**Kick-off: outdoor sidewalk delivery robot**

Our park and campus customers want parcels and meals brought along footpaths without a van. We will build 100 robots a year for them.

**Cargo.** 30 kg and at least 25 litres, locked in transit and opened on command. The powered cover may press a trapped finger with no more than 150 N. People will load it in the rain.

**Size.** At most 800 mm long and 650 mm wide, to share lifts and doors. It must turn round on a path 1 m wide and travel under a 900 mm van shelf. In use, a marker must stand at least 800 mm above the ground. Empty mass is at most 80 kg.

**Driving.** At least 6 km/h. Fully laden, it climbs 10 degree ramps, crosses 25 mm lips and clears 50 mm obstacles between its wheels. It must survive 3 g shocks. If power fails on such a ramp, it stops within 1.2 m and stays there, yet one attendant must be able to roll a dead robot away.

**Energy.** 5 hours at an average of 180 W, from a 25.2 V nominal supply. Our depot chargers give 29.4 V and 10 A. The battery must come out without taking off the body.

**Senses and safety.** It detects obstacles all round, including on the ground from 300 mm behind the tail. It reports over the mobile network. The emergency stop follows ISO 13850.

**Environment.** Rain, wheel spray and strong sun, from -10 to 40 °C.

**Cost.** Aim for a build cost below €15,000, and no more than €40,000 for all shaped tooling. Processes and suppliers are open.

## Design

I size everything for 100 kg: 70 kg of robot and 30 kg of cargo. On a 10 degree ramp the pull is 100 × 9.81 × sin 10° = 170 N. With 210 mm tyres that makes 18 N m, or 4.5 N m a wheel.

**Turning on a one-metre path**

Steered front wheels are the obvious layout, but they turn about a point on the rear axle's line. With a 436 mm wheelbase, the nose lies 584 mm ahead of that line, already more than the 500 mm available. Skid steering turns about the middle instead. The outermost tyre edge then sweeps a radius of about 417 mm, and no steering gear is needed.

The price is scrub. At a friction of 0.8 and 245 N a wheel, a spot turn asks at most 0.8 × 245 × 218/254 = 168 N, or about 18 N m at an average tyre. That peak, not the ramp, sizes the motor.

One motor a side with chains would have to sit between the side plates. I want the battery there, low down: it is 180 mm wide in a tunnel 184 mm wide. So each wheel gets a gearless outer-rotor motor kit rated at 8 N m, with a 24 N m peak. The stator is 122 mm across and 24 mm long. At 180 rpm the robot does 1.98 m/s. A 25 mm lip asks up to 276 N × 68 mm = 19 N m of a laden rear wheel, also inside the peak.

The rotor shell is the tyre's rim, and the screwed cover is its inner flange, so the solid tyre goes on from that side. Both are turned from 6061, with each bearing seat cut in the same chucking as the faces that must run true to it. A 6904 and a 6002 bearing run on a fixed stainless axle. At 3 g the wheel load bends the axle at the carrier's face with 830 N × 35 mm = 29 N m, about 42 MPa in the 20/12 mm tube. Peak torque leaves through a 6 mm key, at about 34 MPa of shear, then through a flat clamped by four M5 screws.

A powered brake would fail with the supply, so each hub holds a 10 N m spring-applied brake. The four give 40 N m against the ramp's 18. Laden and downhill, that leaves (381 - 170)/100 = 2.1 m/s², which stops the robot from 2 m/s in 0.95 m once the brakes have closed. A key switch in the tail lifts all four brakes for pushing. It can be fed from a spare battery through the charge socket.

**Keeping four tyres down**

Four rigid wheels would leave one hanging on uneven paving, just when a skid turn needs its grip. A rocker's cross-beam would take room from the battery or the electronics. I use two equal transverse arms at each corner, 82 mm between pivots, with a coil-over strut. The wheel rises 30 mm and drops 20.

The box lies aft, so 71 % of the cargo's weight is on the rear wheels. Their springs are 36 N/mm, against 24 in front. At ride height the strut moves 0.462 mm for each millimetre at the wheel, so the rear spring alone gives 36 × 0.462² = 7.7 N/mm there. The strut's ratio grows as the wheel rises, which makes it about 9. Full cargo adds 105 N a wheel and uses about 12 mm of the bump travel. Stiffer springs would make the empty robot harsh, so whether the travel left is enough stays open.

The bent suspension bracket is 4 mm S355. I estimate 320 MPa in it at a 3 g kerb blow. That is close to yield, so its lower ears get an 8 mm root radius and its screws sit close to the ears.

**Frame and shells**

The chassis is laser-cut S235, welded: 6 mm side plates, a 5 mm deck and a 4 mm belly pan. Above it stand square 6061 bars, a 3 mm aluminium rim, a bulkhead and a cargo floor. Laser, brake and saw need no dedicated tools.

The tooling limit decides the skin. Steel injection moulds for ten large covers would not fit in €40,000, so these are vacuum-formed ASA, routed to shape. Forming asks for draft and no undercuts. The sunk side panels would lock the nose on its tool, so they are separate cheeks bonded on printed frames. Small awkward pieces are sintered PA12, which needs no tooling either.

**Opening in the rain**

A lid hinged at the tail would stand between the customer behind the robot and the cargo. I hinge it at the front, on two gooseneck arms that swing round the roof's edge, and open it 80 degrees. A linear actuator pushes 500 N on a 37 mm lever when shut, giving 18.6 N m against the lid's 4.7. In closing, its clutch lets go at 50 N. A finger 26 mm behind the hinge holds the lid ajar, where the lever reaches 50 mm, and feels about 50 × 50/26 = 96 N.

So gentle a pull cannot squeeze the lid seal, which needs 13 N m. A quarter-turn lock at the tail does that: its ramp needs only about 35 N on a lever of about 385 mm. A friction gas spring carries the lid, so releasing the clutch does not drop it.

The black skin grows more in the sun than the aluminium insert beneath, so an elastic bead 15 mm wide and 2 mm thick joins them. With the lid open, rain that falls beside the cargo box runs into a gutter round it and out by four downpipes. A tray and a sealed casing catch what falls through the arm slots.

**Power, wiring and senses**

A 60 Ah pack holds 25.2 × 60 = 1,512 Wh, or 8.4 hours at 180 W when new and warm. Aged and in frost it must still give 900 Wh, which takes 900/(25.2 × 0.8 × 0.8) = 56 Ah. Its 84 cells of 5 Ah, 21 mm thick and 70 mm long, lie 14 in a row, three high and two across: about 301 × 141 × 65 mm, which the case holds. At 70 g each they make 5.9 kg of the pack's 7.8. Four motors at 150 W and 80 % efficiency, with the pack down to 21 V, draw 36 A. The rest adds 5, so the 16 mm² leads carry 41 A behind a 50 A fuse.

Each wheel has one jacketed 7 mm cable. It leaves through the hollow axle, loops 195 mm between the arms, 175 of it in spiral wrap, and enters a deck gland. Two bought drivers serve a side each. The emergency stop releases the drives and lets the brakes fall in, while the computer stays on.

A lidar standing out of a raised cone sees over the shut lid. A stereo camera in the tail looks 40 degrees down and covers the ground from about 170 mm behind the robot. The marker is a pole on the left flank that folds back by hand.

**Building and servicing**

The chassis is welded and coated first, then takes the uprights, tub, corners and deck electrics. Bulkhead, floor and rim follow, then the lid drive, roof, nose, sides and tail panel. The battery slides out behind a rear guard with four screws. With the cargo box lifted out, the drivers and fuses come up through openings in the floor. The tail panel gives access to the lock's hand knob.

**Check against the brief**

- Cargo: met for volume, about 31 litres against 25, locked in transit and opened by motor. Carrying 30 kg isn't shown yet: the bending of the 4 mm cargo floor between its openings has to be worked out, at 3 g too.
- Finger force: in closing about 96 N, perhaps 105 in frost; to be tested. In opening, the lid's front edge sweeps little more than 10 mm above the roof under the actuator's full push, which, as the gas spring carries the lid, puts at least 18.6/0.032 = 581 N on a finger there: missed. The actuator needs a clutch that slips in pushing too. Its lever grows from 37 to 50 mm as the lid opens, so to keep within 150 N the clutch must let go at 150 × 32/50 = 96 N, or at less if the edge rides up on a finger and wedges it against the roof. At 96 N, 96 × 0.037 = 3.6 N m is left to start the lid. A trial has to find a setting that spares the finger and still lifts an iced or snowed-up lid, with the gas spring weakened by frost.
- Length and width: met, 711 mm of 800, and 586 mm of 650 with the arms level.
- Turning: met empty, about 835 mm across on a path of 1,000. Laden, the turning point shifts aft, so that is to be tested.
- Van shelf and marker: met, 799 mm folded under the shelf's 900, and 915 mm upright against 800.
- Empty mass: to be weighed. I budget 70 kg, against a limit of 80.
- Speed: met, 7.1 km/h against 6.
- Ramp: met, 4.5 N m a wheel of 8 rated.
- 25 mm lips: torque suffices; to be tested laden, as only about 18 mm of rear bump travel is left. If the struts bottom hard, the rear springs must be stiffer.
- Obstacle clearance: met, 60 mm under the brackets at full bump, against 50.
- 3 g shocks: to be tested, with the suspension bracket as the weak spot. If it bends, it needs thicker sheet.
- Stopping without power: to be tested. I calculate 0.95 m, to which the brakes' closing time adds, and wet grip is unproven. Once stopped, the brakes hold with 40 N m against 18.
- Rolling a dead robot: met on level ground with the key, plus a spare battery if the pack is flat, but there is no handle or tow eye, so the attendant pushes on the body. On a ramp: missed. The key sets free a pull of 170 N there, so the tail needs a handle with a button, in series with the key, that drops the brakes when let go; it may use some of the 89 mm of length in hand. How it gets a footing on the uprights, which stand right behind the tail panel's seams, how its lead enters the shell, and how it keeps out of the rear camera's view have to be worked out.
- Running time and supply: met with a new, warm pack, 8.4 hours at 25.2 V. At -10 °C about 80 % is common, and packs are usually kept until age has left them 80 % too. Both together leave 1,512 × 0.8 × 0.8 = 968 Wh, or 5.4 hours, where a 40 Ah pack would give 3.6; to be tested. The charge inlet takes 29.4 V and 10 A, so a full charge takes at least six hours.
- Battery removal: met, by the rear guard's four screws, with the body left on.
- Sensing and mobile link: fitted; coverage to be tested.
- ISO 13850: the black roof would leave the red stop button without a yellow background, so a yellow collar 44 mm across is bonded round it; the stop circuit's performance level has to be worked out, and the rest is to be tested.
- Rain, sun and temperature: to be tested. In frost the gas spring weakens, and a half-open lid can sink slowly.
- Build cost and tooling: not costed. Formed covers, laser-cut sheet, sawn bar and printed small parts serve both aims, but before release the parts at 100 a year must be priced against €15,000, and the forming tools against €40,000.

I have yet to draw the clutch and the tail handle into the model that follows. I won't release it without both.

design.py (build123d, millimetres) builds the pieces and their assembly, and ends with product, the parts list, where each made piece names the folder of its shop programs. Part 1 of 5:

FILE: design.py
import math
from functools import cache

from build123d import *

# The nose points to -x and the robot's left is -y.

CUT, CLIP, PRIVATE = Mode.SUBTRACT, Mode.INTERSECT, Mode.PRIVATE
UP, DOWN, FORE, AFT, LEFT, RIGHT = (0, 0, 1), (0, 0, -1), (-1, 0, 0), (1, 0, 0), (0, -1, 0), (0, 1, 0)
SIDES = (-1, 1)
CLEAR, CLINCH_HOLE = {3: 3.4, 4: 4.5, 5: 5.5, 6: 6.6, 8: 9}, 5.4

# Body in plan, at the belt line
NOSE_X, TAIL_X, HALF_W = -366, 342, 245
NOSE_BOW, NOSE_CORNER, TAIL_BOW, TAIL_CORNER = 520, 86, 1000, 92
BELT_Z, SHOULDER_Z, EDGE_Z, ROOF_Z, LID_Z, TOP_Z = 350, 642, 671, 672, 675, 716
TUB_Z, TUB_TOP = 238, 349
SEAM_X, SEAM_GAP, LID_GAP = -110, 1, 4
WALL, LINER_WALL = 4, 3
NOSE_DRAFT = 1.2  # the nose's flanks close in toward the front
TAIL_PANEL_HALF, PANEL_GAP = 110, 1
LAP, LAP_T, LAP_Z = 15, 5, (358, 662)  # the frames and strips behind the panels' seams
FOAM_W, FOAM_GAP, FOAM_SQUEEZE = 5, 2, 0.8
HATCH_SCREW_Y, HATCH_SCREW_Z, HATCH_WASHER_T, INSERT_HOLE = 95, (375, 630), 1.5, (5, 10.5)

# Profiles as Bezier control rows: height, then how far the front, the sides and the rear stand in
TUB_ROUND = ((TUB_Z, 56, 36, 44), (TUB_Z + 0.5, 46, 26, 34), (243, 41, 18.5, 25.5), (254, 37, 17, 23))
TUB_FLANK = (TUB_ROUND[-1], (359, -2, 1.5, 0))
NOSE_FACE = ((330, -1, 0, 0), (430, 3, 0, 0), (540, 28, 0, 0), (SHOULDER_Z, 53, 0, 25))
SHOULDER = (NOSE_FACE[-1], (658, 57, 0, 27), (670, 66, 7, 36), (690, 80, 24, 54))
CROWN = ((ROOF_Z - 3, 66, 5, 21), (702, 68, 7, 24), (TOP_Z - 1, 130, 23, 36), (TOP_Z, 262, 135, 150))

# Side recess
RECESS_Z, RECESS_DEPTH, RECESS_BEVEL = (396, 616), 12, 25
RECESS_FRONT, RECESS_CORNER, RECESS_FLOOR_CORNER = (-276, -232), 28, 8

# Visor and what lies behind it
VISOR_Z, VISOR_W, VISOR_H, VISOR_PLAY, VISOR_LAP = 561, 414, 57, 0.3, 9
WINDOW_W, WINDOW_H = 116, 38
EYE_Y, RING_D, RING_BORE, RING_T = 97, 56, 42, 4
CORNER_EYE_Y, CORNER_EYE_YAW, CORNER_EYE_D = 168, 28, 40
EYE_SEAT_X, EYE_EARS, CORNER_EYE_DEPTH, CORNER_EYE_EARS = -296, 18, 22, 26
DEPTH_CAM_X, DEPTH_CAM, DEPTH_CAM_HOLES = -312, (26, 124, 29), 47.5
STRAP_X, STRAP_T = DEPTH_CAM_X + DEPTH_CAM[0], 2
STRAP_POSTS = [(s * 30, VISOR_Z + k * 26) for s in SIDES for k in SIDES]

# Rear camera, in a pod in the tail panel
POD_Z, POD_TILT, POD_WALL, POD_PLAY, POD_OPENING, POD_FLANGE = 505, 40, 3, 0.5, (136, 50), (8, 2)
BOND_LINE = 0.2

# Roof fittings
LIDAR_X, LIDAR_Z, LIDAR_D, LIDAR_H = -220, 745, 74, 52
CONE_R, CONE_SLOPE, CONE_ROUND, CONE_BLEND = 58, 12, 12, 8
GASKET_D, GASKET_BORE, GASKET_T, GASKET_FITTED = 90, 78, 3, 2
SEAT_Z, SEAT_BORE, ROOF_HOLE = (736, 746.6), 16.2, LIDAR_D + 2
GASKET_Z = LIDAR_Z - WALL - GASKET_FITTED
SEAT_PROFILE = [(SEAT_BORE / 2, SEAT_Z[0], 0.5), (GASKET_D / 2, SEAT_Z[0], 0.5), (GASKET_D / 2, GASKET_Z, 0.5), (LIDAR_D / 2, GASKET_Z), (LIDAR_D / 2, SEAT_Z[1], 0.5),
                (SEAT_BORE / 2, SEAT_Z[1], 0.5)]
LIDAR_PORT, LIDAR_HOLES = 20, [(s * 18, k * 16) for s in SIDES for k in SIDES]
STOP_AT, STOP_PAD_R, PANEL_HOLE = (-254, 88, 707), 18, 16.2
STOP_COLLAR = (44, 20.6, 1.5, 4)  # outside, bore, and how far it reaches above and below the pad's top

# Lamps and fittings on the tub
LAMP_X, LAMP_Y, LAMP_Z, LAMP_W, LAMP_H = -362, 113, 314, 110, 28
STRIP, LAMP_FLANGE = (4, 88, 6), (4, 2.5)
LAMP_SCREW_Y = (LAMP_Y + 6, LAMP_Y + 38)
TAIL_FITTING_Z, TAIL_LAMP_Y, SWITCH_Y, RELEASE_Y, SOCKET_Y, SWITCH_HOLE = 305, 150, -45, 0, 45, 22.2

# Flag pole
POLE_X, POLE_Z, POLE_LEAN, POLE_FOLD = -191, 507, 1.5, 90
HUB_D, STUB_L, HUB_L, HUB_GAP, ROD_OUT = 46, 17, 26.5, 3.2, 32
HUB_FOOT, HUB_FACE, HUB_ROUND = STUB_L + 0.5, STUB_L + HUB_GAP + HUB_L, 2
ROD_D, ROD_FOOT, COLLAR_D, COLLAR_TOP, TIP_FOOT, TIP_L, TIP_SOCKET = 10, 11, 18, 34, 320, 88, 30
ROD_L, ROD_SOCKET, ROD_SCREW, SET_SCREW = TIP_FOOT + TIP_SOCKET - ROD_FOOT, ROD_D + 0.1, COLLAR_TOP - 8, (4, 4)
STOP_PIN, STOP_PIN_SEAT, STOP_PIN_SINK, SHANK_D, STUB_SCREW_Z, STUB_COUNTERBORE = (6, 18), 5.97, 10, 40, 7, 9
FRICTION_D, FRICTION_T, SPIGOT_D, SPIGOT_TOP, POLE_PIN_R, STUB_HOLES = 24, 4, 16, 40, 17.5, 15.5
HUB_BORE_D, HUB_FLOOR, HUB_WELL_D, POLE_BUSH_L, POLE_WASHER = SPIGOT_D + 2, SPIGOT_TOP - 1, 32, 17, (5.3, 25, 0, 1.5)
STOP_GROOVE, STOP_GROOVE_W, STOP_GROOVE_TOP = (181 - POLE_LEAN, 179 - POLE_LEAN + POLE_FOLD), STOP_PIN[0] + 0.6, STUB_L + STOP_PIN[1] - STOP_PIN_SINK + 0.7
FRICTION_SEAT_D, HUB_CAP_D, HUB_CAP_T, CAP_SCREW_Z, CAP_SCREW_R = FRICTION_D + 1.5, HUB_D - 6, 2, 41.8, 15

# Chassis
CHASSIS_X, CHASSIS_HALF, SIDE_T = (-292, 274), 98, 6
BELLY_Z, LOBES = 152, (((-268, -242, -186, -160), 122), ((84, 108, 235, 268), 112))  # a lobe's corners along x, and its lower edge
PAN_Z, PAN_T, LIP_Z, SHEET = 156, 4, 128, 3
DECK_Z, DECK_T, DECK_INSET = TUB_Z + WALL, 5, (59, 39, 47)
DECK_TOP = DECK_Z + DECK_T
GUARD_T, GUARD_TOP = 4, TUB_Z - 1
FRONT_GUARD, REAR_GUARD = (276, 148, 30), (372, 172, 8)  # width, lower edge, corner
GUARD_HOLES = [(s * 70, z) for s in SIDES for z in (186, 220)], [(s * y, 139) for s in SIDES for y in (25, 75)]  # front and rear
VENTS, AIR_HOLE, AIR_SLOT, DRAINS = [(-45, s * 140) for s in SIDES], 56, (70, 5), [(x, s * 207) for s in SIDES for x in (-130, 130)]
TUB_HOLES = [(x, s * y) for x, y in ((-250, 125), (-160, 185), (160, 185), (240, 150)) for s in SIDES]
GLAND_X, GLAND_Y, GLAND_D, GLAND_ROOM, HEAD_ROOM, WHEEL_CABLE = 134, 132, 25, 42, 20, 7
GLANDS = [(k * GLAND_X, s * GLAND_Y) for s in SIDES for k in SIDES]

# Suspension, with y outward from the middle plane
AXLE_X, TYRE_R, TYRE_W = 218, 105, 50
PIVOT_Y, ARM_L, ARM_SLOPE, ARM_W, ARM_T = 126, 82, 20, 59.4, 16
ARM_GAP, ARM_BAR, ARM_SPACING = 35.4, 13, 70
CARRIER_W, CARRIER_L, CARRIER_DROP, CARRIER_EAR = 33, 32, 31, 9.5
BUMP, DROOP = 30, 20
OUTER_Y = PIVOT_Y + ARM_L * math.cos(math.radians(ARM_SLOPE))
OUTER_Z = (TYRE_R - CARRIER_DROP, TYRE_R - CARRIER_DROP + ARM_SPACING)
ARM_RISE = ARM_L * math.sin(math.radians(ARM_SLOPE))
PIVOT_Z = tuple(z + ARM_RISE for z in OUTER_Z)
STRUT_Z, STRUT_EYE_W, FORK_W, FORK_DEPTH = 223, 12, 12.4, 10
BRACKET_W, BRACKET_T, BRACKET_FOOT, BRACKET_EAR = 70, 4, 122, 12
BRACKET_HOLES, EAR_ROOT_R = [(s * 19, z) for s in SIDES for z in (138, 196)], 8
PIN_D, BUSH_D, BUSH_L = 8, 10, 10  # ISO 7379 shoulder screw in an ISO 3547 flanged bush
INNER_PIN_L, OUTER_PIN_L = 70, 60
FLAT, CAP_T, CAP_L, CAP_H, CAP_GAP = 8.5, 8, 28, 44, 0.3
CAP_HOLES = [(s * 7, k * 15) for s in SIDES for k in SIDES]
SPACER_BORE, SPACER_D = 8.2, 12
SPACER_L = (BRACKET_W - 2 * BRACKET_T - STRUT_EYE_W) / 2 - 0.3
# Wire, outside diameter and free length: 24 N/mm in front, and 36 N/mm behind, where 71 % of the cargo's weight lies
FRONT_SPRING, REAR_SPRING, SPRING_COILS, SPRING_SEATS = (4, 29, 80), (4.5, 30, 77), 7, (19, 24)
BUFFER_D, BUFFER_L = 17, 9


def arm_angle(lift):
    """The arm's turn from ride height when the wheel rises by lift."""
    return ARM_SLOPE + math.degrees(math.asin((lift - ARM_RISE) / ARM_L))


def strut_length(lift):
    return math.hypot(math.sqrt(ARM_L ** 2 - (lift - ARM_RISE) ** 2), STRUT_Z - OUTER_Z[1] - lift)


def strut_slope(lift):
    return math.degrees(math.asin((STRUT_Z - OUTER_Z[1] - lift) / strut_length(lift)))


STRUT_L, STRUT_SLOPE = strut_length(0), strut_slope(0)
SPRING_L = STRUT_L - sum(SPRING_SEATS)

# Hub motor, with z outward from the carrier's face. Profiles are radius, z and chamfer.
RIM_R, FLANGE_R, RIM_Z, COVER_Z, FACE_Z = 75, 78.5, (12, 58), 8, 61
DISC_D, DISC_T, CAP_D, CAP_RISE, NOTCH_TURN = 150, 2, 88, 6, -33
STACK_Z, STATOR_R, STATOR_BORE_R, AIR_GAP, MAGNET_R, SLOTS, POLES = (22, 46), 61, 45, 0.6, 68, 27, 30
HALL_PITCH = 3 * 360 / SLOTS  # three teeth apart, the Hall sensors switch 120 electrical degrees apart
HALL, HALL_LEG, HALL_LEG_PITCH, HALL_NOTCH = (1.5, 4, 3), 0.4, 1.27, (1.6, 4.2, 4)  # a flat TO-92 case, and its notch in a tooth's tip
INNER_BEARING, INNER_BEARING_Z = (20, 37, 9), 8  # 6904
OUTER_BEARING, OUTER_BEARING_Z = (15, 32, 9), 46  # 6002
WEB_Z, HUB_R, HUB_TOP, HUB_BORE, END_PLAY = (26, 30), 17, 41, 22, 0.2
BRAKE_R, BRAKE_L, BRAKE_BORE_R, LINING_R, LINING_T, LINING_Z = 41.75, 22, 24, 34, 2.6, (43.6, 47.9)
CUP_R = BRAKE_R + 0.05
O_RING, GROOVE_Z, GROOVE_W, GROOVE_R, PILOT_BORE_R, COVER_HUB_R = (132, 2), 13, 2.6, 66.45, 63, 23
AXLE_BORE, LEAD_HOLE, LEAD_Z, BRAKE_LEAD_R = 12, 8, 21.5, 29
KEY, KEY_Z, KEY_SINK, KEYWAY_TO = (6, 6, 12), 33.5, 3.5, 13.8  # DIN 6885 A
BOSS_R, BOSS_FLATS, BOSS_LEAD, BOSS_PLAY, WELL_R, WELL_Z, ROTOR_FLOOR = 21, 38, 0.8, 0.15, 64, 53, 56.5
COVER_SCREW_R, BRAKE_SCREW_R, DISC_SCREW_R, HOOK_R, COVER_FLOOR = 71.5, 36, 28, 37, 13.5
HOOK_ROOM, DISC_THREAD = (15, 3.6), 5.2  # blind, so that the motor stays shut
TYRE_STRETCH, BEAD_SQUEEZE = 2.5, 0.4
# The outer rings turn, so they are pressed in; the inner rings slide on the fixed axle (g6)
AXLE_PROFILE = [(AXLE_BORE / 2, -CARRIER_L, 1), (9.993, -CARRIER_L, 1), (9.993, 17), (12.5, 17, 0.3), (12.5, WEB_Z[0], 0.3), (11.03, WEB_Z[0]), (11.03, HUB_TOP, 0.5),
                (9.5, HUB_TOP), (9.5, OUTER_BEARING_Z - END_PLAY), (7.494, OUTER_BEARING_Z - END_PLAY), (7.494, 55, 1), (0, 55), (0, WEB_Z[0]), (AXLE_BORE / 2, WEB_Z[0])]
CUP_PROFILE = [(HUB_BORE / 2, WEB_Z[0], 0.5), (STATOR_BORE_R - 0.02, WEB_Z[0], 0.5), (STATOR_BORE_R - 0.02, STACK_Z[1]), (46.5, STACK_Z[1]), (46.5, 48, 0.3),
               (CUP_R, 48, 0.5), (CUP_R, HUB_TOP), (HUB_BORE / 2, HUB_TOP, 0.5)]
ROTOR_PROFILE = [(MAGNET_R, RIM_Z[0], 0.7), (RIM_R, RIM_Z[0], 0.5), (RIM_R, RIM_Z[1]), (FLANGE_R, RIM_Z[1], 0.5), (FLANGE_R, FACE_Z, 1), (0, FACE_Z),
                 (0, ROTOR_FLOOR), (13, ROTOR_FLOOR), (13, 55), (15.99, 55), (15.99, STACK_Z[1], 0.5), (MAGNET_R, STACK_Z[1])]
COVER_PROFILE = [(15, 2, 0.5), (COVER_HUB_R, 2, 1), (COVER_HUB_R, COVER_Z), (FLANGE_R, COVER_Z, 1), (FLANGE_R, RIM_Z[0], 0.5), (MAGNET_R - 0.02, RIM_Z[0]),
                 (MAGNET_R - 0.02, 17, 0.5), (18.49, 17, 0.5), (18.49, INNER_BEARING_Z), (15, INNER_BEARING_Z)]

# Upper frame and cargo box
POST, POST_THREAD, RIM_PLATE_Z, FLANGE_Y, FLOOR_Z, FLOOR_T, MAT_T = 20, 19, 665, 227, 360, 4, 4
RIM_TOP = RIM_PLATE_Z + SHEET
RIM_INSET = (76, HALF_W - FLANGE_Y, 46)
POSTS = [(x, s * y) for x, y in ((-78, 190), (272, 110)) for s in SIDES]
POST_HOLES_Z = (381, 420, 600)
NOSE_POSTS, RAIL_Z = [(POLE_X, y) for _, y in POSTS[:2]], RIM_PLATE_Z - POST
RAIL_HALF = NOSE_POSTS[1][1] + POST / 2
SHANK_L = HALF_W - RECESS_DEPTH - RAIL_HALF
STUB_PROFILE = [(0, -SHANK_L), (SHANK_D / 2, -SHANK_L, 0.5), (SHANK_D / 2, GASKET_FITTED), (HUB_D / 2, GASKET_FITTED, 0.3), (HUB_D / 2, STUB_L, 0.3), (SPIGOT_D / 2, STUB_L),
                (SPIGOT_D / 2, SPIGOT_TOP, 0.5), (0, SPIGOT_TOP)]
BULKHEAD_X, BULKHEAD_Z = POSTS[0][0] - POST / 2 - SHEET, (352, 646)
BOSS_D, BOSS_Z, BOSS_X = 20, (381, 630), (-20, 170)
NOSE_SCREW_Y, NOSE_SCREW_Z = 214, (440, 575)
NOSE_SCREWS = [(s * NOSE_SCREW_Y, z) for s in SIDES for z in NOSE_SCREW_Z]
BOX_X, BOX_HALF, BOX_CORNER, BOX_DRAFT, BOX_LIP = (-60, 244), 195, 40, 3, 16
BOX_Z, BOX_TOP, BOX_SEAL_T = FLOOR_Z + FLOOR_T, RIM_TOP + 3.6, 5
GRIP_Z, GRIP_SCREW_X = 645, 38
DOWNPIPES, PIPE_D, PIPE_WALL, PIPE_FOOT = [(x, s * y) for x, y in ((268, 135), (-101, 195)) for s in SIDES], 10, 1, TUB_Z - 4
SEAL_T, SEAL_W, SEAL_SQUEEZE, RIM_SEAL_T, RIM_DAM_T, SEAM_SEAL_T = 8, 8, 2.2, 4, 8, 6
LINER_Z = BOX_TOP + LINER_WALL + SEAL_T - SEAL_SQUEEZE
STAND_HALF, STAND_SCREW_Y = 32, 48
STAND_HOLES, RAIL_HOLES = [(x, s * STAND_SCREW_Y) for s in SIDES for x in (-240, -152)], [(POLE_X, s * STAND_SCREW_Y) for s in SIDES]
RIB_X, RIB_Y, RIB_W = (-232, -132), 135, 14
RIB_HOLES = [(x, s * RIB_Y) for s in SIDES for x in RIB_X]

# Lid drive
HINGE_X, HINGE_Z, LID_ARM_Y, LID_OPEN = -134, 698, 88.5, 80
LID_ARM_T, NECK_R, NECK_W, ELBOW_ANGLE, CRANK, CRANK_ANGLE = 8, 42, 16, -72, 50, -58
LID_ARM_DEPTH, LID_ARM_END, LID_ARM_SCREW_X = 18, -26, (-78, -34)
INSERT_X, INSERT_W, INSERT_T = (-86, 180), 200, 6
ADHESIVE_W, ADHESIVE_T = 15, 2
INSERT_Z = TOP_Z - WALL - ADHESIVE_T - INSERT_T
INSERT_HOLES = [(x, s * LID_ARM_Y) for s in SIDES for x in LID_ARM_SCREW_X]
LINER_HOLES = [(x, s * 70) for s in SIDES for x in (50, 150)]
CHANNEL_W, CHANNEL_WEB_Z, STAY_PIN_L, CRANK_PIN_L = 50, (445, 600), 16, 20
CHANNEL_SCREW_Y, CHANNEL_SCREW_Z = 9, (457, 588)
CHANNEL_HOLES = [(LID_ARM_Y + s * CHANNEL_SCREW_Y, z) for s in SIDES for z in CHANNEL_SCREW_Z]
LID_SPACER_L = (CHANNEL_W - 2 * SHEET - LID_ARM_T) / 2 - 0.35
STAY_Y, STAY_FOOT, STAY_CRANK, STAY_ANGLE = -LID_ARM_Y - LID_ARM_T, (-237, 682), 20, -102
STAY_D, STAY_ROD_D, STAY_OPEN, STAY_STROKE, STAY_TUBE, STAY_PISTON = 15, 6, 126, 30, (10, 80), (58, 66)  # the piston's place at full length
STAY_PIN = (HINGE_X + STAY_CRANK * math.cos(math.radians(STAY_ANGLE)), HINGE_Z + STAY_CRANK * math.sin(math.radians(STAY_ANGLE)))
STAY_L = math.dist(STAY_PIN, STAY_FOOT)
STAY_LEAN = math.degrees(math.acos((STAY_PIN[1] - STAY_FOOT[1]) / STAY_L))
HINGE_FOOT_HOLE, HINGE_FOOT_HOLES = 5, [(x, STAY_Y + s * 13) for s in SIDES for x in (-215, -167)]
CRANK_PIN = (HINGE_X + CRANK * math.cos(math.radians(CRANK_ANGLE)), HINGE_Z + CRANK * math.sin(math.radians(CRANK_ANGLE)))
RAM_FOOT, RAM_SHUT, RAM_STROKE, RAM_CABLE, FORK_D = (-165, 458), 200, 70, 5, 19.6
RAM_L = math.dist(CRANK_PIN, RAM_FOOT)
RAM_LEAN = math.degrees(math.asin((CRANK_PIN[0] - RAM_FOOT[0]) / RAM_L))
ARM_SLOT_X, ARM_SLOT_W = (-153, -80), (LID_ARM_T + 2, CHANNEL_W + 3)
STAY_ROOM_Y, STAY_ROOM_W, GUTTER_DRAIN = STAY_Y + 1, 38, (-101, -68)
TRAY_X, TRAY_Y, TRAY_Z, TRAY_WALL, SPOUT_X, SPOUT_D, SPOUT_END = ARM_SLOT_X[0] - 4, (-124, -58), (628, 656), 2, -108, 12, (57, 622)
SILL_Z = SPOUT_END[1] - SPOUT_D / 2 - 1
CASING_W, CASING_X, CASING_FLOOR, CASING_FLANGE, CASING_BOSS_D = 80, (-220, BULKHEAD_X - GASKET_FITTED), (420, 408), 4, 10
CASING_SCREWS = [(LID_ARM_Y + s * (CASING_W / 2 + 6), z) for s in SIDES for z in (425, 600)]
CASING_DRAIN, CASING_LEAD, GROMMET_HOLE, GROMMET_L = (-104, 117, 400), (-195, 70, 416), 16, 10
DRAIN_PIPE_L = CASING_DRAIN[2] + GROMMET_L - PIPE_FOOT
LOCK_X, LOCK_TURN, LOCK_CASE, SPINDLE_D, SPINDLE_SQUARE = 274, 90, (40, 56, 34), 12, 7
LOCK_FLATS = 14  # across the lock's M16 barrel, which a double-D hole keeps from turning
CAM_Z, CAM_T, CAM_W, CAM_REACH, KEEPER_RAMP = 692, 5, 16, 28, 6
RAMP_Y, KEEPER_LIP_R = (2, 18), 18
KEEPER_Z, LID_SWITCH_Y, LID_MAGNET = LINER_Z + LINER_WALL + 0.6, 55, (6, 3)

# Electrics
BATTERY, PAD_T, PAD_FITTED, PAD_Y = (400, 180, 74), 10, 7.4, (-20, 42)
BATTERY_X, BATTERY_Z = CHASSIS_X[1] - PAD_FITTED - BATTERY[0] / 2, PAN_Z + PAN_T
BATTERY_STOP_X = BATTERY_X - BATTERY[0] / 2 - PAD_FITTED
GUIDE_X, GUIDE_Y, GUIDE_W, GUIDE_T, GUIDE_RAMP, GUIDE_ROOT, CUSHION = (-90, 180), 70, 24, 1.4, 40, 25, (30, 9)
GUIDE_GAP = DECK_Z - BATTERY_Z - BATTERY[2]
DOCK_AT, DOCK_OPENING, DOCK_FLANGE, DOCK_PLUG, DOCK_PLUG_Z, DOCK_STUDS = (-139, 55), 40, 4, (6, 34, 20), 214, 10
DOCK_REACH, DOCK_PIN, DATA_PIN, DATA_PIN_Z = BATTERY_X - BATTERY[0] / 2 - DOCK_AT[0], (6, 14), (2, 11), 4
DOCK_HOLES = [(s * 19, k * 27) for s in SIDES for k in SIDES]
RESISTOR, RESISTOR_AT, RESISTOR_HOLES = (90, 73, 42), (200, -140), [(s * 35, k * 29) for s in SIDES for k in SIDES]
FILTER_T, FAN_T, FILTER_OPENING, FILTER_HATCH, FILTER_HATCH_HOLES = 8, 15, 68, (98, 80, 2), [(k * 42, 0) for k in SIDES]
DRIVER, DRIVER_FLANGE, DRIVER_X, DRIVER_Y = (120, 96, 30), 4, 50, 150
DRIVER_HOLES = [(s * 52, k * 43) for s in SIDES for k in SIDES]
BOARD_T, BOARD_CORNER, STANDOFF_L, DECK_STANDOFF_L = 1.6, 3, 10, 16
POWER_BOARD, POWER_X = (130, 170, 2), 190
SWITCH_HEADER, CHARGE_HEADER, DRIVER_FUSES = (50, -44), (46, 50), ((-20, -22), (-23, 22))
BOARD_STUDS, STUD_SEAT, STUD_POST = ((-54, 34), (-54, 14)), 10, (-54, 1)
CONTROL_BOARD, CONTROL_AT = (130, 72, BOARD_T), (-32, 392)
COMPUTER, COMPUTER_AT, COMPUTER_HOLES = (150, 96, 54), (-32, 496), [(s * 50, k * 37.5) for s in SIDES for k in SIDES]
ROUTER, ROUTER_AT, ROUTER_HOLES = (66, 84, 25), (-148, 496), [(0, k * 28) for k in SIDES]
FAN_AT, SPEAKER_AT, SQUARE_50 = (-230, -42), (-230, 42), [(s * 25, k * 25) for s in SIDES for k in SIDES]
ANTENNAS, TIE_BRIDGE, SOCKET_MOUTH = [(-140, s * 175) for s in SIDES], 4.5, 16


# Features

def block(x0, x1, y0, y1, z0, z1, mode=Mode.ADD):
    with Locations(((x0 + x1) / 2, (y0 + y1) / 2, (z0 + z1) / 2)):
        Box(abs(x1 - x0), abs(y1 - y0), abs(z1 - z0), mode=mode)


def rods(d, length, starts=((0, 0, 0),), along=UP, mode=Mode.ADD):
    with Locations(*[Plane(origin=p, z_dir=along) for p in starts]):
        Cylinder(d / 2, length, align=(Align.CENTER, Align.CENTER, Align.MIN), mode=mode)


def holes(d, depth, starts=((0, 0, 0),), along=UP):
    rods(d, depth, starts, along, CUT)


def level(points, z):
    return [(x, y, z) for x, y in points]


def moved(points, by):
    return [(x + by[0], y + by[1]) for x, y in points]


def around(r, count, first=0):
    return [(r * math.cos(a), r * math.sin(a)) for a in (math.radians(first + 360 * k / count) for k in range(count))]


def board_holes(size):
    """One in each corner; the power board has a fifth beside the battery's studs."""
    return [(s * (size[0] / 2 - 5), k * (size[1] / 2 - 5)) for s in SIDES for k in SIDES] + [STUD_POST] * (size == POWER_BOARD)


def chamfered(profile):
    """The corners of a turned profile, with its chamfers cut."""
    points = []
    for k, (r, z, *cut) in enumerate(profile):
        for other in (profile[k - 1], profile[(k + 1) % len(profile)]) if cut else ():
            share = cut[0] / math.dist((r, z), other[:2])
            points.append((r + (other[0] - r) * share, z + (other[1] - z) * share))
        if not cut:
            points.append((r, z))
    return points


def outline(plane, corners):
    """A polygon of corners u, v or u, v, radius."""
    with BuildSketch(plane, mode=PRIVATE) as sketch:
        with BuildLine():
            Polyline(*[c[:2] for c in corners], close=True)
        make_face()
        for u, v, *radius in corners:
            if radius:
                fillet(sketch.vertices().sort_by_distance((u, v, 0))[0], radius[0])
    return sketch.sketch


def half_section(profile):
    return outline(Plane.XZ, chamfered(profile))


def pad(plane, w, h, r, at=(0, 0)):
    with BuildSketch(plane, mode=PRIVATE) as sketch:
        with Locations(at):
            if 2 * r < min(w, h):
                RectangleRounded(w, h, r)
            else:
                SlotOverall(max(w, h), min(w, h), rotation=90 * (h > w))
    return sketch.sketch


def folded(plane, middle, t):
    """The section of a sheet along its middle line, bent at an inside radius of one thickness."""
    with BuildSketch(plane, mode=PRIVATE) as sketch:
        with BuildLine():
            FilletPolyline(*middle, radius=1.5 * t)
        trace(line_width=t)
    return sketch.sketch


def hexagon(z, flats):
    with BuildSketch(Plane.XY.offset(z), mode=PRIVATE) as sketch:
        RegularPolygon(flats / 2, 6, major_radius=False)
    return sketch.sketch


def at_height(part, z):
    return part.edges().filter_by(lambda e: abs(e.bounding_box().min.Z - z) + abs(e.bounding_box().max.Z - z) < 0.01)


# The skin

def plan(z, front, side, rear, inside=0, draft=0):
    """The body's outline at a height: bowed ends, round corners, straight flanks."""
    marks, lean = [], math.radians(draft)
    for x, bow, corner, way in ((NOSE_X + front, NOSE_BOW, NOSE_CORNER, -1), (TAIL_X - rear, TAIL_BOW, TAIL_CORNER, 1)):
        bow, r, cx = bow - side, corner - (side + inside) / 2, x
        for _ in range(4):
            cy = HALF_W - side + (cx - SEAM_X) * math.tan(lean) - r / math.cos(lean)
            a = math.asin(cy / (bow - r))
            cx = x - way * (bow - (bow - r) * math.cos(a))
        b = math.pi / 2 + way * lean
        half = [(cx + way * r * math.cos(t), cy + r * math.sin(t)) for t in (b, (a + b) / 2, a)]
        marks += [(u, way * v, z) for u, v in (*half, (x, 0), *[(u, -v) for u, v in half[::-1]])]
    arc = lambda k: Edge.make_three_point_arc(*marks[k:k + 3])
    return Face(Wire([*map(arc, (0, 2, 4)), Edge.make_line(marks[6], marks[7]), *map(arc, (7, 9, 11)), Edge.make_line(marks[13], marks[0])]))


def rings(controls, wall, count, draft=0):
    """Rows along a Bezier profile, moved in by a wall's thickness."""
    rows = []
    for k in range(count):
        t, points = k / (count - 1), controls
        while len(points) > 1:
            a, b = points[:2]
            points = [[u + (v - u) * t for u, v in zip(p, q)] for p, q in zip(points, points[1:])]
        z, *insets = points[0]
        slopes = [(v - u) / (b[0] - a[0]) for u, v in zip(a[1:], b[1:])]
        drop = wall * slopes[1] / math.hypot(1, slopes[1])
        inner = [i - drop * m + wall * math.hypot(1, m) for i, m in zip(insets, slopes)]
        rows.append((z - drop, *inner, inner[1] - insets[1], draft))
    return rows


def on_skin(body, start, along):
    """The plane that touches a body where a line from outside meets it."""
    point, normal = min(body.find_intersection_points(Axis(start, along)), key=lambda hit: (hit[0] - Vector(start)).length)
    return Plane(origin=point, x_dir=Vector(UP).cross(normal), z_dir=normal)


@cache
def tub_body(wall):
    rows = rings(TUB_ROUND, wall, 7)
    with BuildPart() as p:
        loft([plan(*r) for r in rows])
        loft([plan(*rows[-1]), plan(*rings(TUB_FLANK, wall, 2)[-1])], ruled=True)
    return p.part


@cache
def nose_body(wall):
    rows = rings(NOSE_FACE, wall, 6, NOSE_DRAFT)
    with BuildPart() as p:
        loft([plan(*r) for r in rows])
        loft([plan(*r) for r in (rows[-1], *rings(SHOULDER, wall, 6, NOSE_DRAFT)[1:])])
    return p.part


@cache
def cargo_body(wall):
    low, high = RECESS_Z
    top = rings(SHOULDER, wall, 6)
    mitre = wall * math.tan(math.atan(RECESS_DEPTH / RECESS_BEVEL) / 2)
    steps = ((NOSE_FACE[0][0], 0), (low - mitre, 0), (low + RECESS_BEVEL - mitre, RECESS_DEPTH), (high - RECESS_BEVEL + mitre, RECESS_DEPTH), (high + mitre, 0))
    lean = lambda z: SHOULDER[0][3] * max(z - low, 0) / (SHOULDER_Z - low)
    with BuildPart() as p:
        loft([*[plan(z, top[0][1] + sunk, wall + sunk, wall + sunk + lean(z), wall + sunk) for z, sunk in steps], plan(*top[0])], ruled=True)
        loft([plan(*r) for r in top])
    return p.part


@cache
def crown_body(wall):
    with BuildPart() as p:
        loft([plan(*r) for r in rings(CROWN, wall, 13)])
    return p.part


def mound(radius, top, foot, slope, edge, wall):
    lean = math.radians(slope)
    r = radius + wall * (math.tan(lean) - 1 / math.cos(lean))
    with BuildPart() as p:
        revolve(outline(Plane.XZ, [(0, foot), (r + (top - wall - foot) * math.tan(lean), foot), (r, top - wall, edge - wall), (0, top - wall)]), Axis.Z)
    return p.part


@cache
def roof_body(wall):
    cone = mound(CONE_R, LIDAR_Z, ROOF_Z + 8, CONE_SLOPE, CONE_ROUND, wall)
    seat = mound(STOP_PAD_R, STOP_AT[2], ROOF_Z + 14, CONE_SLOPE, WALL + 3, wall)
    with BuildPart() as p:
        add(crown_body(wall))
        add(Pos(LIDAR_X, 0) * cone)
        fillet(p.edges(Select.NEW), CONE_BLEND + wall)
        add(Pos(*STOP_AT[:2]) * seat)
    return p.part


def recess_outline(plane, inset, corner):
    """The recess on the left flank; it runs on past the seam."""
    low, high = RECESS_Z[0] + inset, RECESS_Z[1] - inset
    rake = (RECESS_FRONT[1] - RECESS_FRONT[0]) / (RECESS_Z[1] - RECESS_Z[0])
    front = lambda z: RECESS_FRONT[0] + (z - RECESS_Z[0]) * rake + inset * math.hypot(1, rake) - SEAM_X
    return outline(plane, [(front(low), low, corner), (60 - inset, low), (60 - inset, high), (front(high), high, corner)])


def flank(y, yaw=0):
    return Plane(origin=(SEAM_X, y, 0), x_dir=AFT, z_dir=LEFT).rotated((0, 0, yaw))


@cache
def dish_body(wall):
    """The hollow of the left cheek, grown by a wall's thickness."""
    slope = RECESS_DEPTH / RECESS_BEVEL
    mitre, past = wall * math.tan(math.atan(slope) / 2), 14
    with BuildPart() as p:
        loft([recess_outline(flank(-HALF_W + RECESS_DEPTH + wall), RECESS_BEVEL - mitre, RECESS_FLOOR_CORNER + mitre),
              recess_outline(flank(-HALF_W - past * slope + wall, -3), -past - mitre, RECESS_CORNER + past + mitre)], ruled=True)
    return p.part


def visor_outline(grow):
    return pad(Plane.YZ.offset(NOSE_X), VISOR_W + 2 * grow, VISOR_H + 2 * grow, VISOR_H, (0, VISOR_Z))


@cache
def tub_front(y):
    return on_skin(tub_body(0), (NOSE_X - 50, y, LAMP_Z - 4), AFT)


@cache
def tub_tail(y):
    return on_skin(tub_body(0), (TAIL_X + 50, y, TAIL_FITTING_Z), FORE)


@cache
def lamp_screw_seat(y):
    return on_skin(tub_body(0), (NOSE_X - 50, y, LAMP_Z + 2), AFT).offset(-WALL)


@cache
def ring_seat(side):
    return on_skin(nose_body(WALL), (NOSE_X, side * EYE_Y, VISOR_Z), AFT).offset(-RING_T - 1.2)


@cache
def corner_eye_seat(side):
    way = Vector(FORE).rotate(Axis.Z, -side * CORNER_EYE_YAW)
    mouth = on_skin(nose_body(WALL), (NOSE_X, side * CORNER_EYE_Y, VISOR_Z), AFT).origin
    return Plane(origin=mouth - way * CORNER_EYE_DEPTH, x_dir=Vector(UP).cross(way), z_dir=way)


def eye_seat(side):
    return Plane(origin=(EYE_SEAT_X, side * EYE_Y, VISOR_Z), x_dir=LEFT, z_dir=FORE)


def tub_wall_holes():
    """Each hole through the tub's sloping walls: its plane outside and its diameter."""
    return [*[(lamp_screw_seat(s * y).offset(WALL), CLEAR[3]) for s in SIDES for y in LAMP_SCREW_Y], *[(tub_front(s * (LAMP_Y - 20)), 14) for s in SIDES],
            *[(tub_tail(s * TAIL_LAMP_Y), PANEL_HOLE) for s in SIDES], *[(tub_tail(y), SWITCH_HOLE) for y in (SWITCH_Y, RELEASE_Y, SOCKET_Y)]]


def tub_opening():
    return pad(Plane.XY.offset(TUB_Z - 1), CHASSIS_X[1] - CHASSIS_X[0] + 6, 2 * CHASSIS_HALF + 12, 6.5, (sum(CHASSIS_X) / 2, 0))


TUB_OPENINGS = ((AIR_HOLE + 2, VENTS), (GLAND_ROOM, GLANDS), (HEAD_ROOM, POSTS + NOSE_POSTS), (PIPE_D + 4, [*DOWNPIPES, CASING_DRAIN[:2]]))


def make_tub():
    outer, inner, ports = tub_body(0), tub_body(WALL), tub_wall_holes()
    with BuildPart() as p:
        add(outer)
        split(bisect_by=Plane.XY.offset(TUB_TOP), keep=Keep.BOTTOM)
        add(inner, mode=CUT)
        # Openings for the chassis, its screw heads, the glands, the air and what water gets in
        extrude(tub_opening(), WALL + 2, mode=CUT)
        for d, points in TUB_OPENINGS:
            holes(d, WALL + 2, level(points, TUB_Z - 1))
        holes(CLEAR[5], WALL + 2, level(TUB_HOLES + DRAINS, TUB_Z - 1))
        for plane, d in ports:
            holes(d, WALL + 4, [plane.offset(2).origin], -plane.z_dir)
    return p.part


def make_nose():
    outer, inner = nose_body(0), nose_body(WALL)
    with BuildPart() as p:
        add(outer)
        block(NOSE_X - 10, SEAM_X - SEAM_GAP / 2, -300, 300, BELT_Z, EDGE_Z, CLIP)
        add(inner, mode=CUT)
        extrude(visor_outline(0), 110, mode=CUT)
        # The recesses would lock the nose on its tool, so they are cheeks, bonded on lapping frames
        extrude(recess_outline(flank(0), 0, RECESS_CORNER), 300, both=True, mode=CUT)
    return p.part


def cheek_outline():
    return recess_outline(flank(0), PANEL_GAP, RECESS_CORNER - PANEL_GAP)


@cache
def cheek():
    outer, inner = dish_body(WALL), dish_body(0)
    with BuildPart() as p:
        add(outer)
        extrude(cheek_outline(), 300, both=True, mode=CLIP)
        split(bisect_by=Plane.YZ.offset(SEAM_X - SEAM_GAP / 2), keep=Keep.BOTTOM)
        add(inner, mode=CUT)
    return p.part


def other_hand(piece):
    with BuildPart() as p:
        add(piece)
        mirror(about=Plane.XZ, mode=Mode.REPLACE)
    return p.part


def make_left_cheek():
    plain = cheek()
    with BuildPart() as p:
        add(plain)
        holes(SHANK_D + 2, WALL, [POLE_SEAT.position], RIGHT)
    return p.part


def make_right_cheek():
    return other_hand(cheek())


def cargo_panel(y0, y1):
    # The cargo shell is two sides and a screwed tail panel, which is the service hatch: it gives the lock's hand knob and the fuses
    outer, inner = cargo_body(0), cargo_body(WALL)
    with BuildPart() as p:
        add(outer)
        block(SEAM_X + SEAM_GAP / 2, TAIL_X + 10, y0, y1, BELT_Z, EDGE_Z, CLIP)
        add(inner, mode=CUT)
    return p.part


@cache
def make_left_cargo_shell():
    return cargo_panel(-300, -TAIL_PANEL_HALF - PANEL_GAP)


def make_right_cargo_shell():
    return other_hand(make_left_cargo_shell())


@cache
def hatch_seats(side):
    return [on_skin(cargo_body(0), (TAIL_X + 50, side * HATCH_SCREW_Y, z), FORE) for z in HATCH_SCREW_Z]


def pod_outline(grow):
    return pad(Plane.YZ.offset(TAIL_X), POD_OPENING[0] + 2 * grow, POD_OPENING[1] + 2 * grow, 5 + grow, (0, POD_Z + POD_OPENING[1] / 2))


def make_tail_panel():
    plain, seats = cargo_panel(-TAIL_PANEL_HALF, TAIL_PANEL_HALF), hatch_seats(-1) + hatch_seats(1)
    with BuildPart() as p:
        add(plain)
        extrude(pod_outline(0), 60, dir=FORE, mode=CUT)
        for seat in seats:
            holes(CLEAR[5], WALL + 2, [seat.offset(1).origin], -seat.z_dir)
    return p.part


@cache
def pod_seat():
    """The rear camera's face; x leads into the camera."""
    sill = on_skin(cargo_body(0), (TAIL_X + 50, 0, POD_Z), FORE).origin + Vector(POD_FLANGE[1] + 1, 0)
    return Pos(sill) * Rot(0, POD_TILT, 180) * Pos(0, 0, DEPTH_CAM[2] / 2 + POD_PLAY + POD_WALL)


def make_camera_pod():
    # The camera sees from 7.5 degrees down, where the lid cuts off the lidar, to the ground 0.17 m behind the tail. Its pocket drains outward
    skin, seat, (deep, wide, high), (lap, proud) = cargo_body(0), Plane(pod_seat()), DEPTH_CAM, POD_FLANGE
    mouth = Plane(origin=seat.origin, x_dir=seat.y_dir, z_dir=seat.x_dir)
    round_camera = lambda grow: pad(mouth, wide + 2 * grow, high + 2 * grow, 4 + grow)
    with BuildPart() as p:
        extrude(pod_outline(lap), 60, dir=FORE)
        add(Pos(proud, 0) * skin, mode=CLIP)
        extrude(round_camera(POD_PLAY + POD_WALL), 2 * deep)
        add(Pos(BOND_LINE, 0) * skin, mode=CUT)
        extrude(round_camera(POD_PLAY + POD_WALL), deep + POD_WALL)
        extrude(round_camera(POD_PLAY), deep, mode=CUT)
        holes(12, deep, [mouth.offset(deep).origin], mouth.z_dir)
        holes(CLEAR[4], POD_WALL, [mouth.from_local_coords((s * DEPTH_CAM_HOLES, 0, deep)) for s in SIDES], mouth.z_dir)
    return p.part


def beyond_foam(x0, x1, y0, y1):
    """What is cut from a lap to make room for its seal."""
    room = cargo_body(WALL + FOAM_GAP)
    with BuildPart() as p:
        block(x0, x1, y0, y1, BELT_Z, EDGE_Z)
        add(room, mode=CUT)
    return p.part


@cache
def make_left_cheek_frame():
    # Laps nose and cheek all round the recess, and the cargo shell along the seam; its two lugs are screwed to the bulkhead
    skin, dish, back, dish_back = nose_body(WALL), dish_body(WALL), nose_body(WALL + LAP_T), dish_body(WALL + LAP_T)
    seal_seat = beyond_foam(SEAM_X - SEAM_GAP, BULKHEAD_X + 1, -RAIL_HALF, -HALF_W - 5)
    with BuildPart() as room:
        add(back)
        add(dish_back, mode=CUT)
    with BuildPart() as p:
        for inset, mode in ((-LAP, Mode.ADD), (LAP + PANEL_GAP, CUT)):
            extrude(recess_outline(flank(-RAIL_HALF), inset, RECESS_CORNER - inset), 50, dir=LEFT, mode=mode)
        block(SEAM_X - LAP, SEAM_X + LAP, -RAIL_HALF, -RAIL_HALF - 50, *LAP_Z)
        split(bisect_by=Plane.YZ.offset(SEAM_X + LAP), keep=Keep.BOTTOM)
        add(room.part, mode=CUT)
        for z in NOSE_SCREW_Z:
            block(SEAM_X - LAP + 2, BULKHEAD_X, 8 - NOSE_SCREW_Y, RECESS_DEPTH - HALF_W, z - 9, z + 9)
        add(skin, mode=CLIP)
        add(dish, mode=CUT)
        add(seal_seat, mode=CUT)
        holes(*INSERT_HOLE, [(BULKHEAD_X, -NOSE_SCREW_Y, z) for z in NOSE_SCREW_Z], FORE)
    return p.part


def make_right_cheek_frame():
    return other_hand(make_left_cheek_frame())


@cache
def make_left_tail_strip():
    # Bonded behind the side shell's edge, it seats the tail panel; two feet pass a shove on to the upright
    skin, back, seats, (x, y) = cargo_body(WALL), cargo_body(WALL + LAP_T), hatch_seats(-1), POSTS[2]
    groove = beyond_foam(x, TAIL_X + 5, 1.5 - TAIL_PANEL_HALF, FOAM_W + 2.5 - TAIL_PANEL_HALF)
    with BuildPart() as p:
        block(x, TAIL_X, 8 - HATCH_SCREW_Y, -TAIL_PANEL_HALF - PANEL_GAP - LAP, *LAP_Z)
        add(back, mode=CUT)
        for z in NOSE_SCREW_Z:
            block(x + POST / 2 + 0.5, TAIL_X, y - 8, y + 8, z - 5, z + 5)
        for seat in seats:
            rods(12, WALL + 13, [seat.origin], -seat.z_dir)
        add(skin, mode=CLIP)
        add(groove, mode=CUT)
        for seat in seats:
            holes(INSERT_HOLE[0], WALL + INSERT_HOLE[1], [seat.origin], -seat.z_dir)
    return p.part


def make_right_tail_strip():
    return other_hand(make_left_tail_strip())


SIDE_SEAL_X, HATCH_SEAL_Y = SEAM_X + LAP / 2, TAIL_PANEL_HALF - 2 - FOAM_W / 2


def lap_seal(plane, *bounds):
    """A strip of foam that follows the inside of the cargo shell, which squeezes it by 30 %."""
    outer, inner = cargo_body(WALL - FOAM_SQUEEZE), cargo_body(WALL + FOAM_GAP)
    with BuildPart(mode=PRIVATE):
        block(*bounds, *LAP_Z)
        add(outer, mode=CLIP)
        add(inner, mode=CUT)
        strip = section(section_by=plane)
    with BuildPart() as p:
        extrude(strip, FOAM_W / 2, both=True)
    return p.part


def make_side_seal():
    return lap_seal(Plane.YZ, -10, 10, -HALF_W, 0)


def make_hatch_seal():
    return lap_seal(Plane.XZ.offset(HATCH_SEAL_Y), 0, TAIL_X, -TAIL_PANEL_HALF, -HATCH_SCREW_Y)


def make_belt_seal():
    # Sits over the tub's edge and stands up inside the shells, which press on it
    tub, lip = tub_body(WALL), [WALL - FOAM_SQUEEZE] * 4
    with BuildPart() as upstand:
        for draft, mode in ((0, Mode.ADD), (NOSE_DRAFT, CLIP)):
            extrude(plan(TUB_TOP, *lip, draft), LAP_Z[0] - TUB_TOP, dir=UP, mode=mode)
    with BuildPart() as p:
        block(NOSE_X, TAIL_X, -HALF_W, HALF_W, TUB_TOP - 6, TUB_TOP)
        add(tub, mode=CLIP)
        add(upstand.part)
        extrude(plan(TUB_TOP, 11, 11, 11, 8), 12, both=True, mode=CUT)
    return p.part


def make_visor():
    outer, inner = nose_body(0), nose_body(WALL)
    with BuildPart() as p:
        extrude(visor_outline(-VISOR_PLAY), 110)
        add(outer, mode=CLIP)
        add(inner, mode=CUT)
    return p.part


def make_roof():
    outer, inner = roof_body(0), roof_body(WALL)
    with BuildPart() as p:
        add(outer)
        block(NOSE_X, SEAM_X - LID_GAP / 2, -300, 300, ROOF_Z, LIDAR_Z + 1, CLIP)
        add(inner, mode=CUT)
        holes(PANEL_HOLE, WALL + 1, [STOP_AT], DOWN)
        holes(ROOF_HOLE, WALL + 1, [(LIDAR_X, 0, LIDAR_Z)], DOWN)
    return p.part


def make_stop_collar():
    # The stop button's yellow background, bonded over the rounded edge of its pad
    skin, (outside, bore, proud, sunk), (x, y, z) = roof_body(0), STOP_COLLAR, STOP_AT
    with BuildPart() as p:
        rods(outside, proud + sunk, [(x, y, z - sunk)])
        add(skin, mode=CUT)
        holes(bore, proud + sunk, [(x, y, z - sunk)])
    return p.part


@cache
def make_left_roof_rib():
    # Bonded under the roof, and screwed to the rim frame from below
    skin, middle, span = crown_body(WALL), sum(RIB_X) / 2, RIB_X[1] - RIB_X[0]
    with BuildPart() as p:
        extrude(pad(Plane.XY.offset(RIM_TOP), span + RIB_W, RIB_W, RIB_W, (middle, -RIB_Y)), TOP_Z - RIM_TOP)
        add(skin, mode=CLIP)
        extrude(pad(Plane.XZ.offset(RIB_Y), span - 2 * RIB_W, 44, 12, (middle, RIM_TOP)), RIB_W, both=True, mode=CUT)
        holes(*INSERT_HOLE, level(RIB_HOLES[:2], RIM_TOP))
    return p.part


def make_right_roof_rib():
    return other_hand(make_left_roof_rib())


def make_lid():
    outer, inner = crown_body(0), crown_body(WALL)
    with BuildPart() as p:
        add(outer)
        block(SEAM_X + LID_GAP / 2, TAIL_X, -300, 300, LID_Z, TOP_Z + 5, CLIP)
        add(inner, mode=CUT)
    return p.part


def box_outline(z, grow):
    return pad(Plane.XY.offset(z), BOX_X[1] - BOX_X[0] + 2 * grow, 2 * (BOX_HALF + grow), BOX_CORNER + grow, (sum(BOX_X) / 2, 0))


def liner_body(wall):
    # A flange with a raised middle that is screwed under the lid's insert
    foot, top, slope = LINER_Z + LINER_WALL - wall, INSERT_Z - wall, 50
    less = wall * math.tan(math.radians(90 - slope) / 2)
    with BuildPart() as p:
        extrude(pad(Plane.XY.offset(foot), 240 - 2 * less, 276 - 2 * less, 64 - less, (100, 0)), top - foot, taper=slope)
        fillet(at_height(p, top), 14 - wall)
        extrude(box_outline(foot, BOX_LIP + 8 * wall), -LINER_WALL - 2 - wall)
        fillet(at_height(p, foot).filter_by(lambda e: abs(e.center().Y) < 150 and abs(e.center().X - 100) < 130), 10 + wall)
    return p.part


def make_lid_liner():
    outer, inner = liner_body(0), liner_body(LINER_WALL)
    with BuildPart() as p:
        add(outer)
        add(inner, mode=CUT)
        holes(CLEAR[5], LINER_WALL, level(LINER_HOLES, INSERT_Z), DOWN)
    return p.part

def box_body(wall):
    # The cargo box stands on the floor and lifts out for cleaning
    top, foot = BOX_TOP + wall, BOX_Z + wall
    with BuildPart() as p:
        extrude(box_outline(foot, -wall - (BOX_TOP - foot) * math.tan(math.radians(BOX_DRAFT))), top - foot, taper=-BOX_DRAFT)
        fillet(at_height(p, foot), 20 - wall)
        extrude(box_outline(top, BOX_LIP + 8 * wall), LINER_WALL + 2 + wall)
        fillet(at_height(p, top).filter_by(lambda e: abs(e.center().Y) < BOX_HALF + 1 and BOX_X[0] - 1 < e.center().X < BOX_X[1] + 1 and e.length < 80 or
                                           abs(abs(e.center().Y) - BOX_HALF + wall) < 0.5 and e.length > 150 or
                                           abs(e.center().Y) < 1 and BOX_X[0] - 1 < e.center().X < BOX_X[1] + 1), 3 + wall)
    return p.part


def grip_seat(side):
    lean = math.radians(BOX_DRAFT)
    y = BOX_HALF - LINER_WALL - (BOX_TOP - GRIP_Z) * math.tan(lean)
    return Plane(origin=(sum(BOX_X) / 2, side * y, GRIP_Z), x_dir=(side, 0, 0), z_dir=(0, -side * math.cos(lean), math.sin(lean)))


def grip_screws():
    return [grip_seat(s).location * aim((k * GRIP_SCREW_X, 0, -LINER_WALL), DOWN) for s in SIDES for k in SIDES]


def make_cargo_box():
    outer, inner = box_body(0), box_body(LINER_WALL)
    with BuildPart() as p:
        add(outer)
        add(inner, mode=CUT)
        for screw in grip_screws():
            holes(CLEAR[3], LINER_WALL + 2, [spot(screw, UP)], way(screw, DOWN))
    return p.part


def make_box_grip():
    # A ledge that the fingers hook under
    with BuildPart() as p:
        extrude(outline(Plane.YZ, [(5, 0), (5, 23, 4), (-9, 23, 1), (-9, 20, 1), (-4, 20, 2), (-4, 3, 4), (-20, 3, 1), (-20, 0)]), GRIP_SCREW_X + 12, both=True)
        holes(2.3, 12, [(k * GRIP_SCREW_X, 0, 0) for k in SIDES])
    return p.part


def make_box_seal():
    # Under the box's lip, so that rain stays in the gutter round it, which a downpipe drains at each corner
    with BuildPart() as p:
        extrude(box_outline(RIM_TOP, 10), BOX_SEAL_T)
        extrude(box_outline(RIM_TOP, 4), BOX_SEAL_T, mode=CUT)
    return p.part


def make_hinge_dam():
    # The gutter's front wall, which steps round the slots of the lid's arms
    x, reach, end = SEAM_X + (SEAM_SEAL_T - LID_GAP) / 2, ARM_SLOT_X[1] + FOAM_W / 2, HALF_W - RIM_INSET[1] - 9
    steps = [(s * LID_ARM_Y, width / 2 + FOAM_W) for s, width in zip(SIDES, ARM_SLOT_W)]
    middle = [(x, -end), *[corner for y, half in steps for corner in ((x, y - half), (reach, y - half), (reach, y + half), (x, y + half))], (x, end)]
    with BuildPart() as p:
        extrude(folded(Plane.XY.offset(RIM_TOP), middle, FOAM_W), BOX_SEAL_T, dir=UP)
    return p.part


def make_downpipe():
    return ring(PIPE_D - 2 * PIPE_WALL, PIPE_D, 0, RIM_TOP - PIPE_FOOT)


def make_drain_pipe():
    return ring(PIPE_D - 2 * PIPE_WALL, PIPE_D, 0, DRAIN_PIPE_L)


def make_drip_tray():
    # Under the left arm's slot and the gutter's front drain; its spout empties into the drive casing.
    # It is bonded to the bulkhead's face. Its ledge lies in soft sealant on the flange, and sheds forward what falls through the rear ends of both slots
    (left, right), (floor, top), t, flange = TRAY_Y, TRAY_Z, TRAY_WALL, BULKHEAD_Z[1]
    side, back, crest = Plane.XZ.offset(-left), ARM_SLOT_X[1] + 5, RIM_PLATE_Z - 3
    ledge = [(back, flange), (back, crest), (back - t, crest)]
    inlet = Vector(SPOUT_X, right - t, floor + SPOUT_D / 2 - t + 1)
    fall = Vector(SPOUT_X, *SPOUT_END) - inlet
    with BuildPart() as p:
        extrude(outline(side, [(TRAY_X, top), (TRAY_X, floor + 8), (SPOUT_X, floor - t), (BULKHEAD_X, floor), (BULKHEAD_X, flange), *ledge, (BULKHEAD_X, top)]), right - left, dir=RIGHT)
        extrude(outline(side, [(BULKHEAD_X + 2 * SHEET, flange + 1), (BULKHEAD_X + 2 * SHEET, flange), *ledge]), LID_ARM_Y + CASING_W / 2 - t - left, dir=RIGHT)
        rods(SPOUT_D, fall.length, [inlet], fall)
        # A baffle braces the spout and laps the casing's notch
        extrude(outline(Plane.XZ.offset(CASING_W / 2 - t - 1 - LID_ARM_Y), [(SPOUT_X - SPOUT_D, top), (SPOUT_X - SPOUT_D, SILL_Z - 5), (BULKHEAD_X, SILL_Z - 5), (BULKHEAD_X, flange), *ledge]), t, dir=RIGHT)
        extrude(outline(side.offset(-t), [(TRAY_X + t, crest), (TRAY_X + t, floor + 10), (SPOUT_X, floor), (BULKHEAD_X - t, floor + t), (BULKHEAD_X - t, flange + 1.5), ledge[-1]]),
                right - left - 2 * t, dir=RIGHT, mode=CUT)
        holes(SPOUT_D - 2 * t, fall.length + t, [inlet + fall], -fall)
    return p.part


def casing_flange():
    """The U on which the drive casing seals against the bulkhead."""
    foot, top, half = CASING_FLOOR[1], BULKHEAD_Z[1] - 2 * SHEET, CASING_W / 2
    with BuildSketch(Plane.YZ.offset(CASING_X[1]), mode=PRIVATE) as sketch:
        with Locations((LID_ARM_Y, top)):
            Rectangle(2 * (half + CASING_FLANGE), top - foot + CASING_FLANGE, align=(Align.CENTER, Align.MAX))
            Rectangle(2 * (half - TRAY_WALL), top - foot - TRAY_WALL, align=(Align.CENTER, Align.MAX), mode=CUT)
            Rectangle(CASING_W, top - SILL_Z, align=(Align.MAX, Align.MAX), mode=CUT)
    return sketch.sketch


def make_drive_casing():
    # Shuts the right arm's slot and the actuator off from the electronics; the bulkhead is its back wall, and a pipe drains it through the deck
    (front, back), (high, low), top, t, side = CASING_X, CASING_FLOOR, TRAY_Z[1], TRAY_WALL, Plane.XZ.offset(-LID_ARM_Y)
    wall = lambda t: outline(side, [(back, top), (TRAY_X + t, top), (TRAY_X + t, top - 16 - t), (front + 28 + t, top - 38 - t, 10), (front + t, top - 130, 30),
                                    (front + t, high + t, 8 - t), (back, low + t)])
    bosses = [(BULKHEAD_X, y, z) for y, z in CASING_SCREWS]
    with BuildPart() as p:
        extrude(wall(0), CASING_W / 2, both=True)
        extrude(wall(t), CASING_W / 2 - t, both=True, mode=CUT)
        extrude(casing_flange(), CASING_FLANGE, dir=FORE)
        rods(CASING_BOSS_D, 14, bosses, FORE)
        holes(2.3, 12, bosses, FORE)
        rods(GROMMET_HOLE + 5, GROMMET_L, [CASING_DRAIN, CASING_LEAD])
        holes(GROMMET_HOLE, GROMMET_L + 4, [CASING_DRAIN, CASING_LEAD])
        # A notch takes the drip tray's spout
        block(SPOUT_X - SPOUT_D / 2 - 1, BULKHEAD_X, LID_ARM_Y - CASING_W, LID_ARM_Y, SILL_Z, top, CUT)
    return p.part


def make_casing_seal():
    with BuildPart() as p:
        extrude(casing_flange(), GASKET_T, dir=AFT)
        holes(CASING_BOSS_D, GASKET_T, [(CASING_X[1], y, z) for y, z in CASING_SCREWS], AFT)
    return p.part


def make_lid_seal():
    # Semi-closed EPDM foam, 5 kPa when squeezed: 13 N m about the hinge, which the lock's ramp gives with 35 N
    with BuildPart() as p:
        extrude(box_outline(LINER_Z - SEAL_T, BOX_LIP - 1), SEAL_T)
        extrude(box_outline(LINER_Z - SEAL_T, BOX_LIP - 1 - SEAL_W), SEAL_T, mode=CUT)
    return p.part


def rim_ring(z, thickness, profile, touch_z, drafts):
    """A ring of foam that reaches out to the inside of a shell at the height touch_z."""
    _, *skin, _ = min(rings(profile, WALL, 97), key=lambda row: abs(row[0] - touch_z))
    with BuildPart() as p:
        for draft, mode in zip(drafts, (Mode.ADD, CLIP)):
            extrude(plan(z, *skin, draft), thickness, dir=UP, mode=mode)
        extrude(plan(z, *[inset + 9 for inset in RIM_INSET]), thickness, dir=UP, mode=CUT)
    return p.part


def make_rim_seal():
    # Presses on the upper edge of the shells
    return rim_ring(RIM_TOP, RIM_SEAL_T, SHOULDER, RIM_TOP - 1, (0, NOSE_DRAFT))


def make_rim_dam():
    # Stands on the rim seal and fills the gap behind the skirts of roof and lid
    foot = RIM_TOP + RIM_SEAL_T
    return rim_ring(foot, RIM_DAM_T, CROWN, foot + RIM_DAM_T + 1, (0,))


def make_seam_seal():
    # Foam on the roof's edge, which the shut lid squeezes by a third. It stands on the hinge dam, so that no rain blows in under the roof
    outer, face, foot = crown_body(1), Plane.YZ.offset(SEAM_X - LID_GAP / 2), RIM_TOP + RIM_SEAL_T + RIM_DAM_T
    x, end = face.origin.X, HALF_W - RIM_INSET[1] - 9
    with BuildPart(mode=PRIVATE):
        add(outer)
        split(bisect_by=Plane.XY.offset(foot), keep=Keep.TOP)
        arch = section(section_by=face)
    with BuildPart() as p:
        extrude(arch, SEAM_SEAL_T, dir=AFT)
        block(x, x + SEAM_SEAL_T, -end, end, RIM_TOP + BOX_SEAL_T, foot)
        # Slits for the arms and the actuator's rod, and a window for the stay's pin
        for s, width in zip(SIDES, (LID_ARM_T + 4, FORK_D + 4)):
            extrude(pad(face, width, 2 * (HINGE_Z - RIM_TOP) + 25, 3, (s * LID_ARM_Y, RIM_TOP)), SEAM_SEAL_T, mode=CUT)
        extrude(pad(face, STAY_ROOM_W, STAY_D + 2, 3, (STAY_ROOM_Y, HINGE_Z + around(STAY_CRANK, 1, STAY_ANGLE + LID_OPEN)[0][1])), SEAM_SEAL_T, mode=CUT)
    return p.part
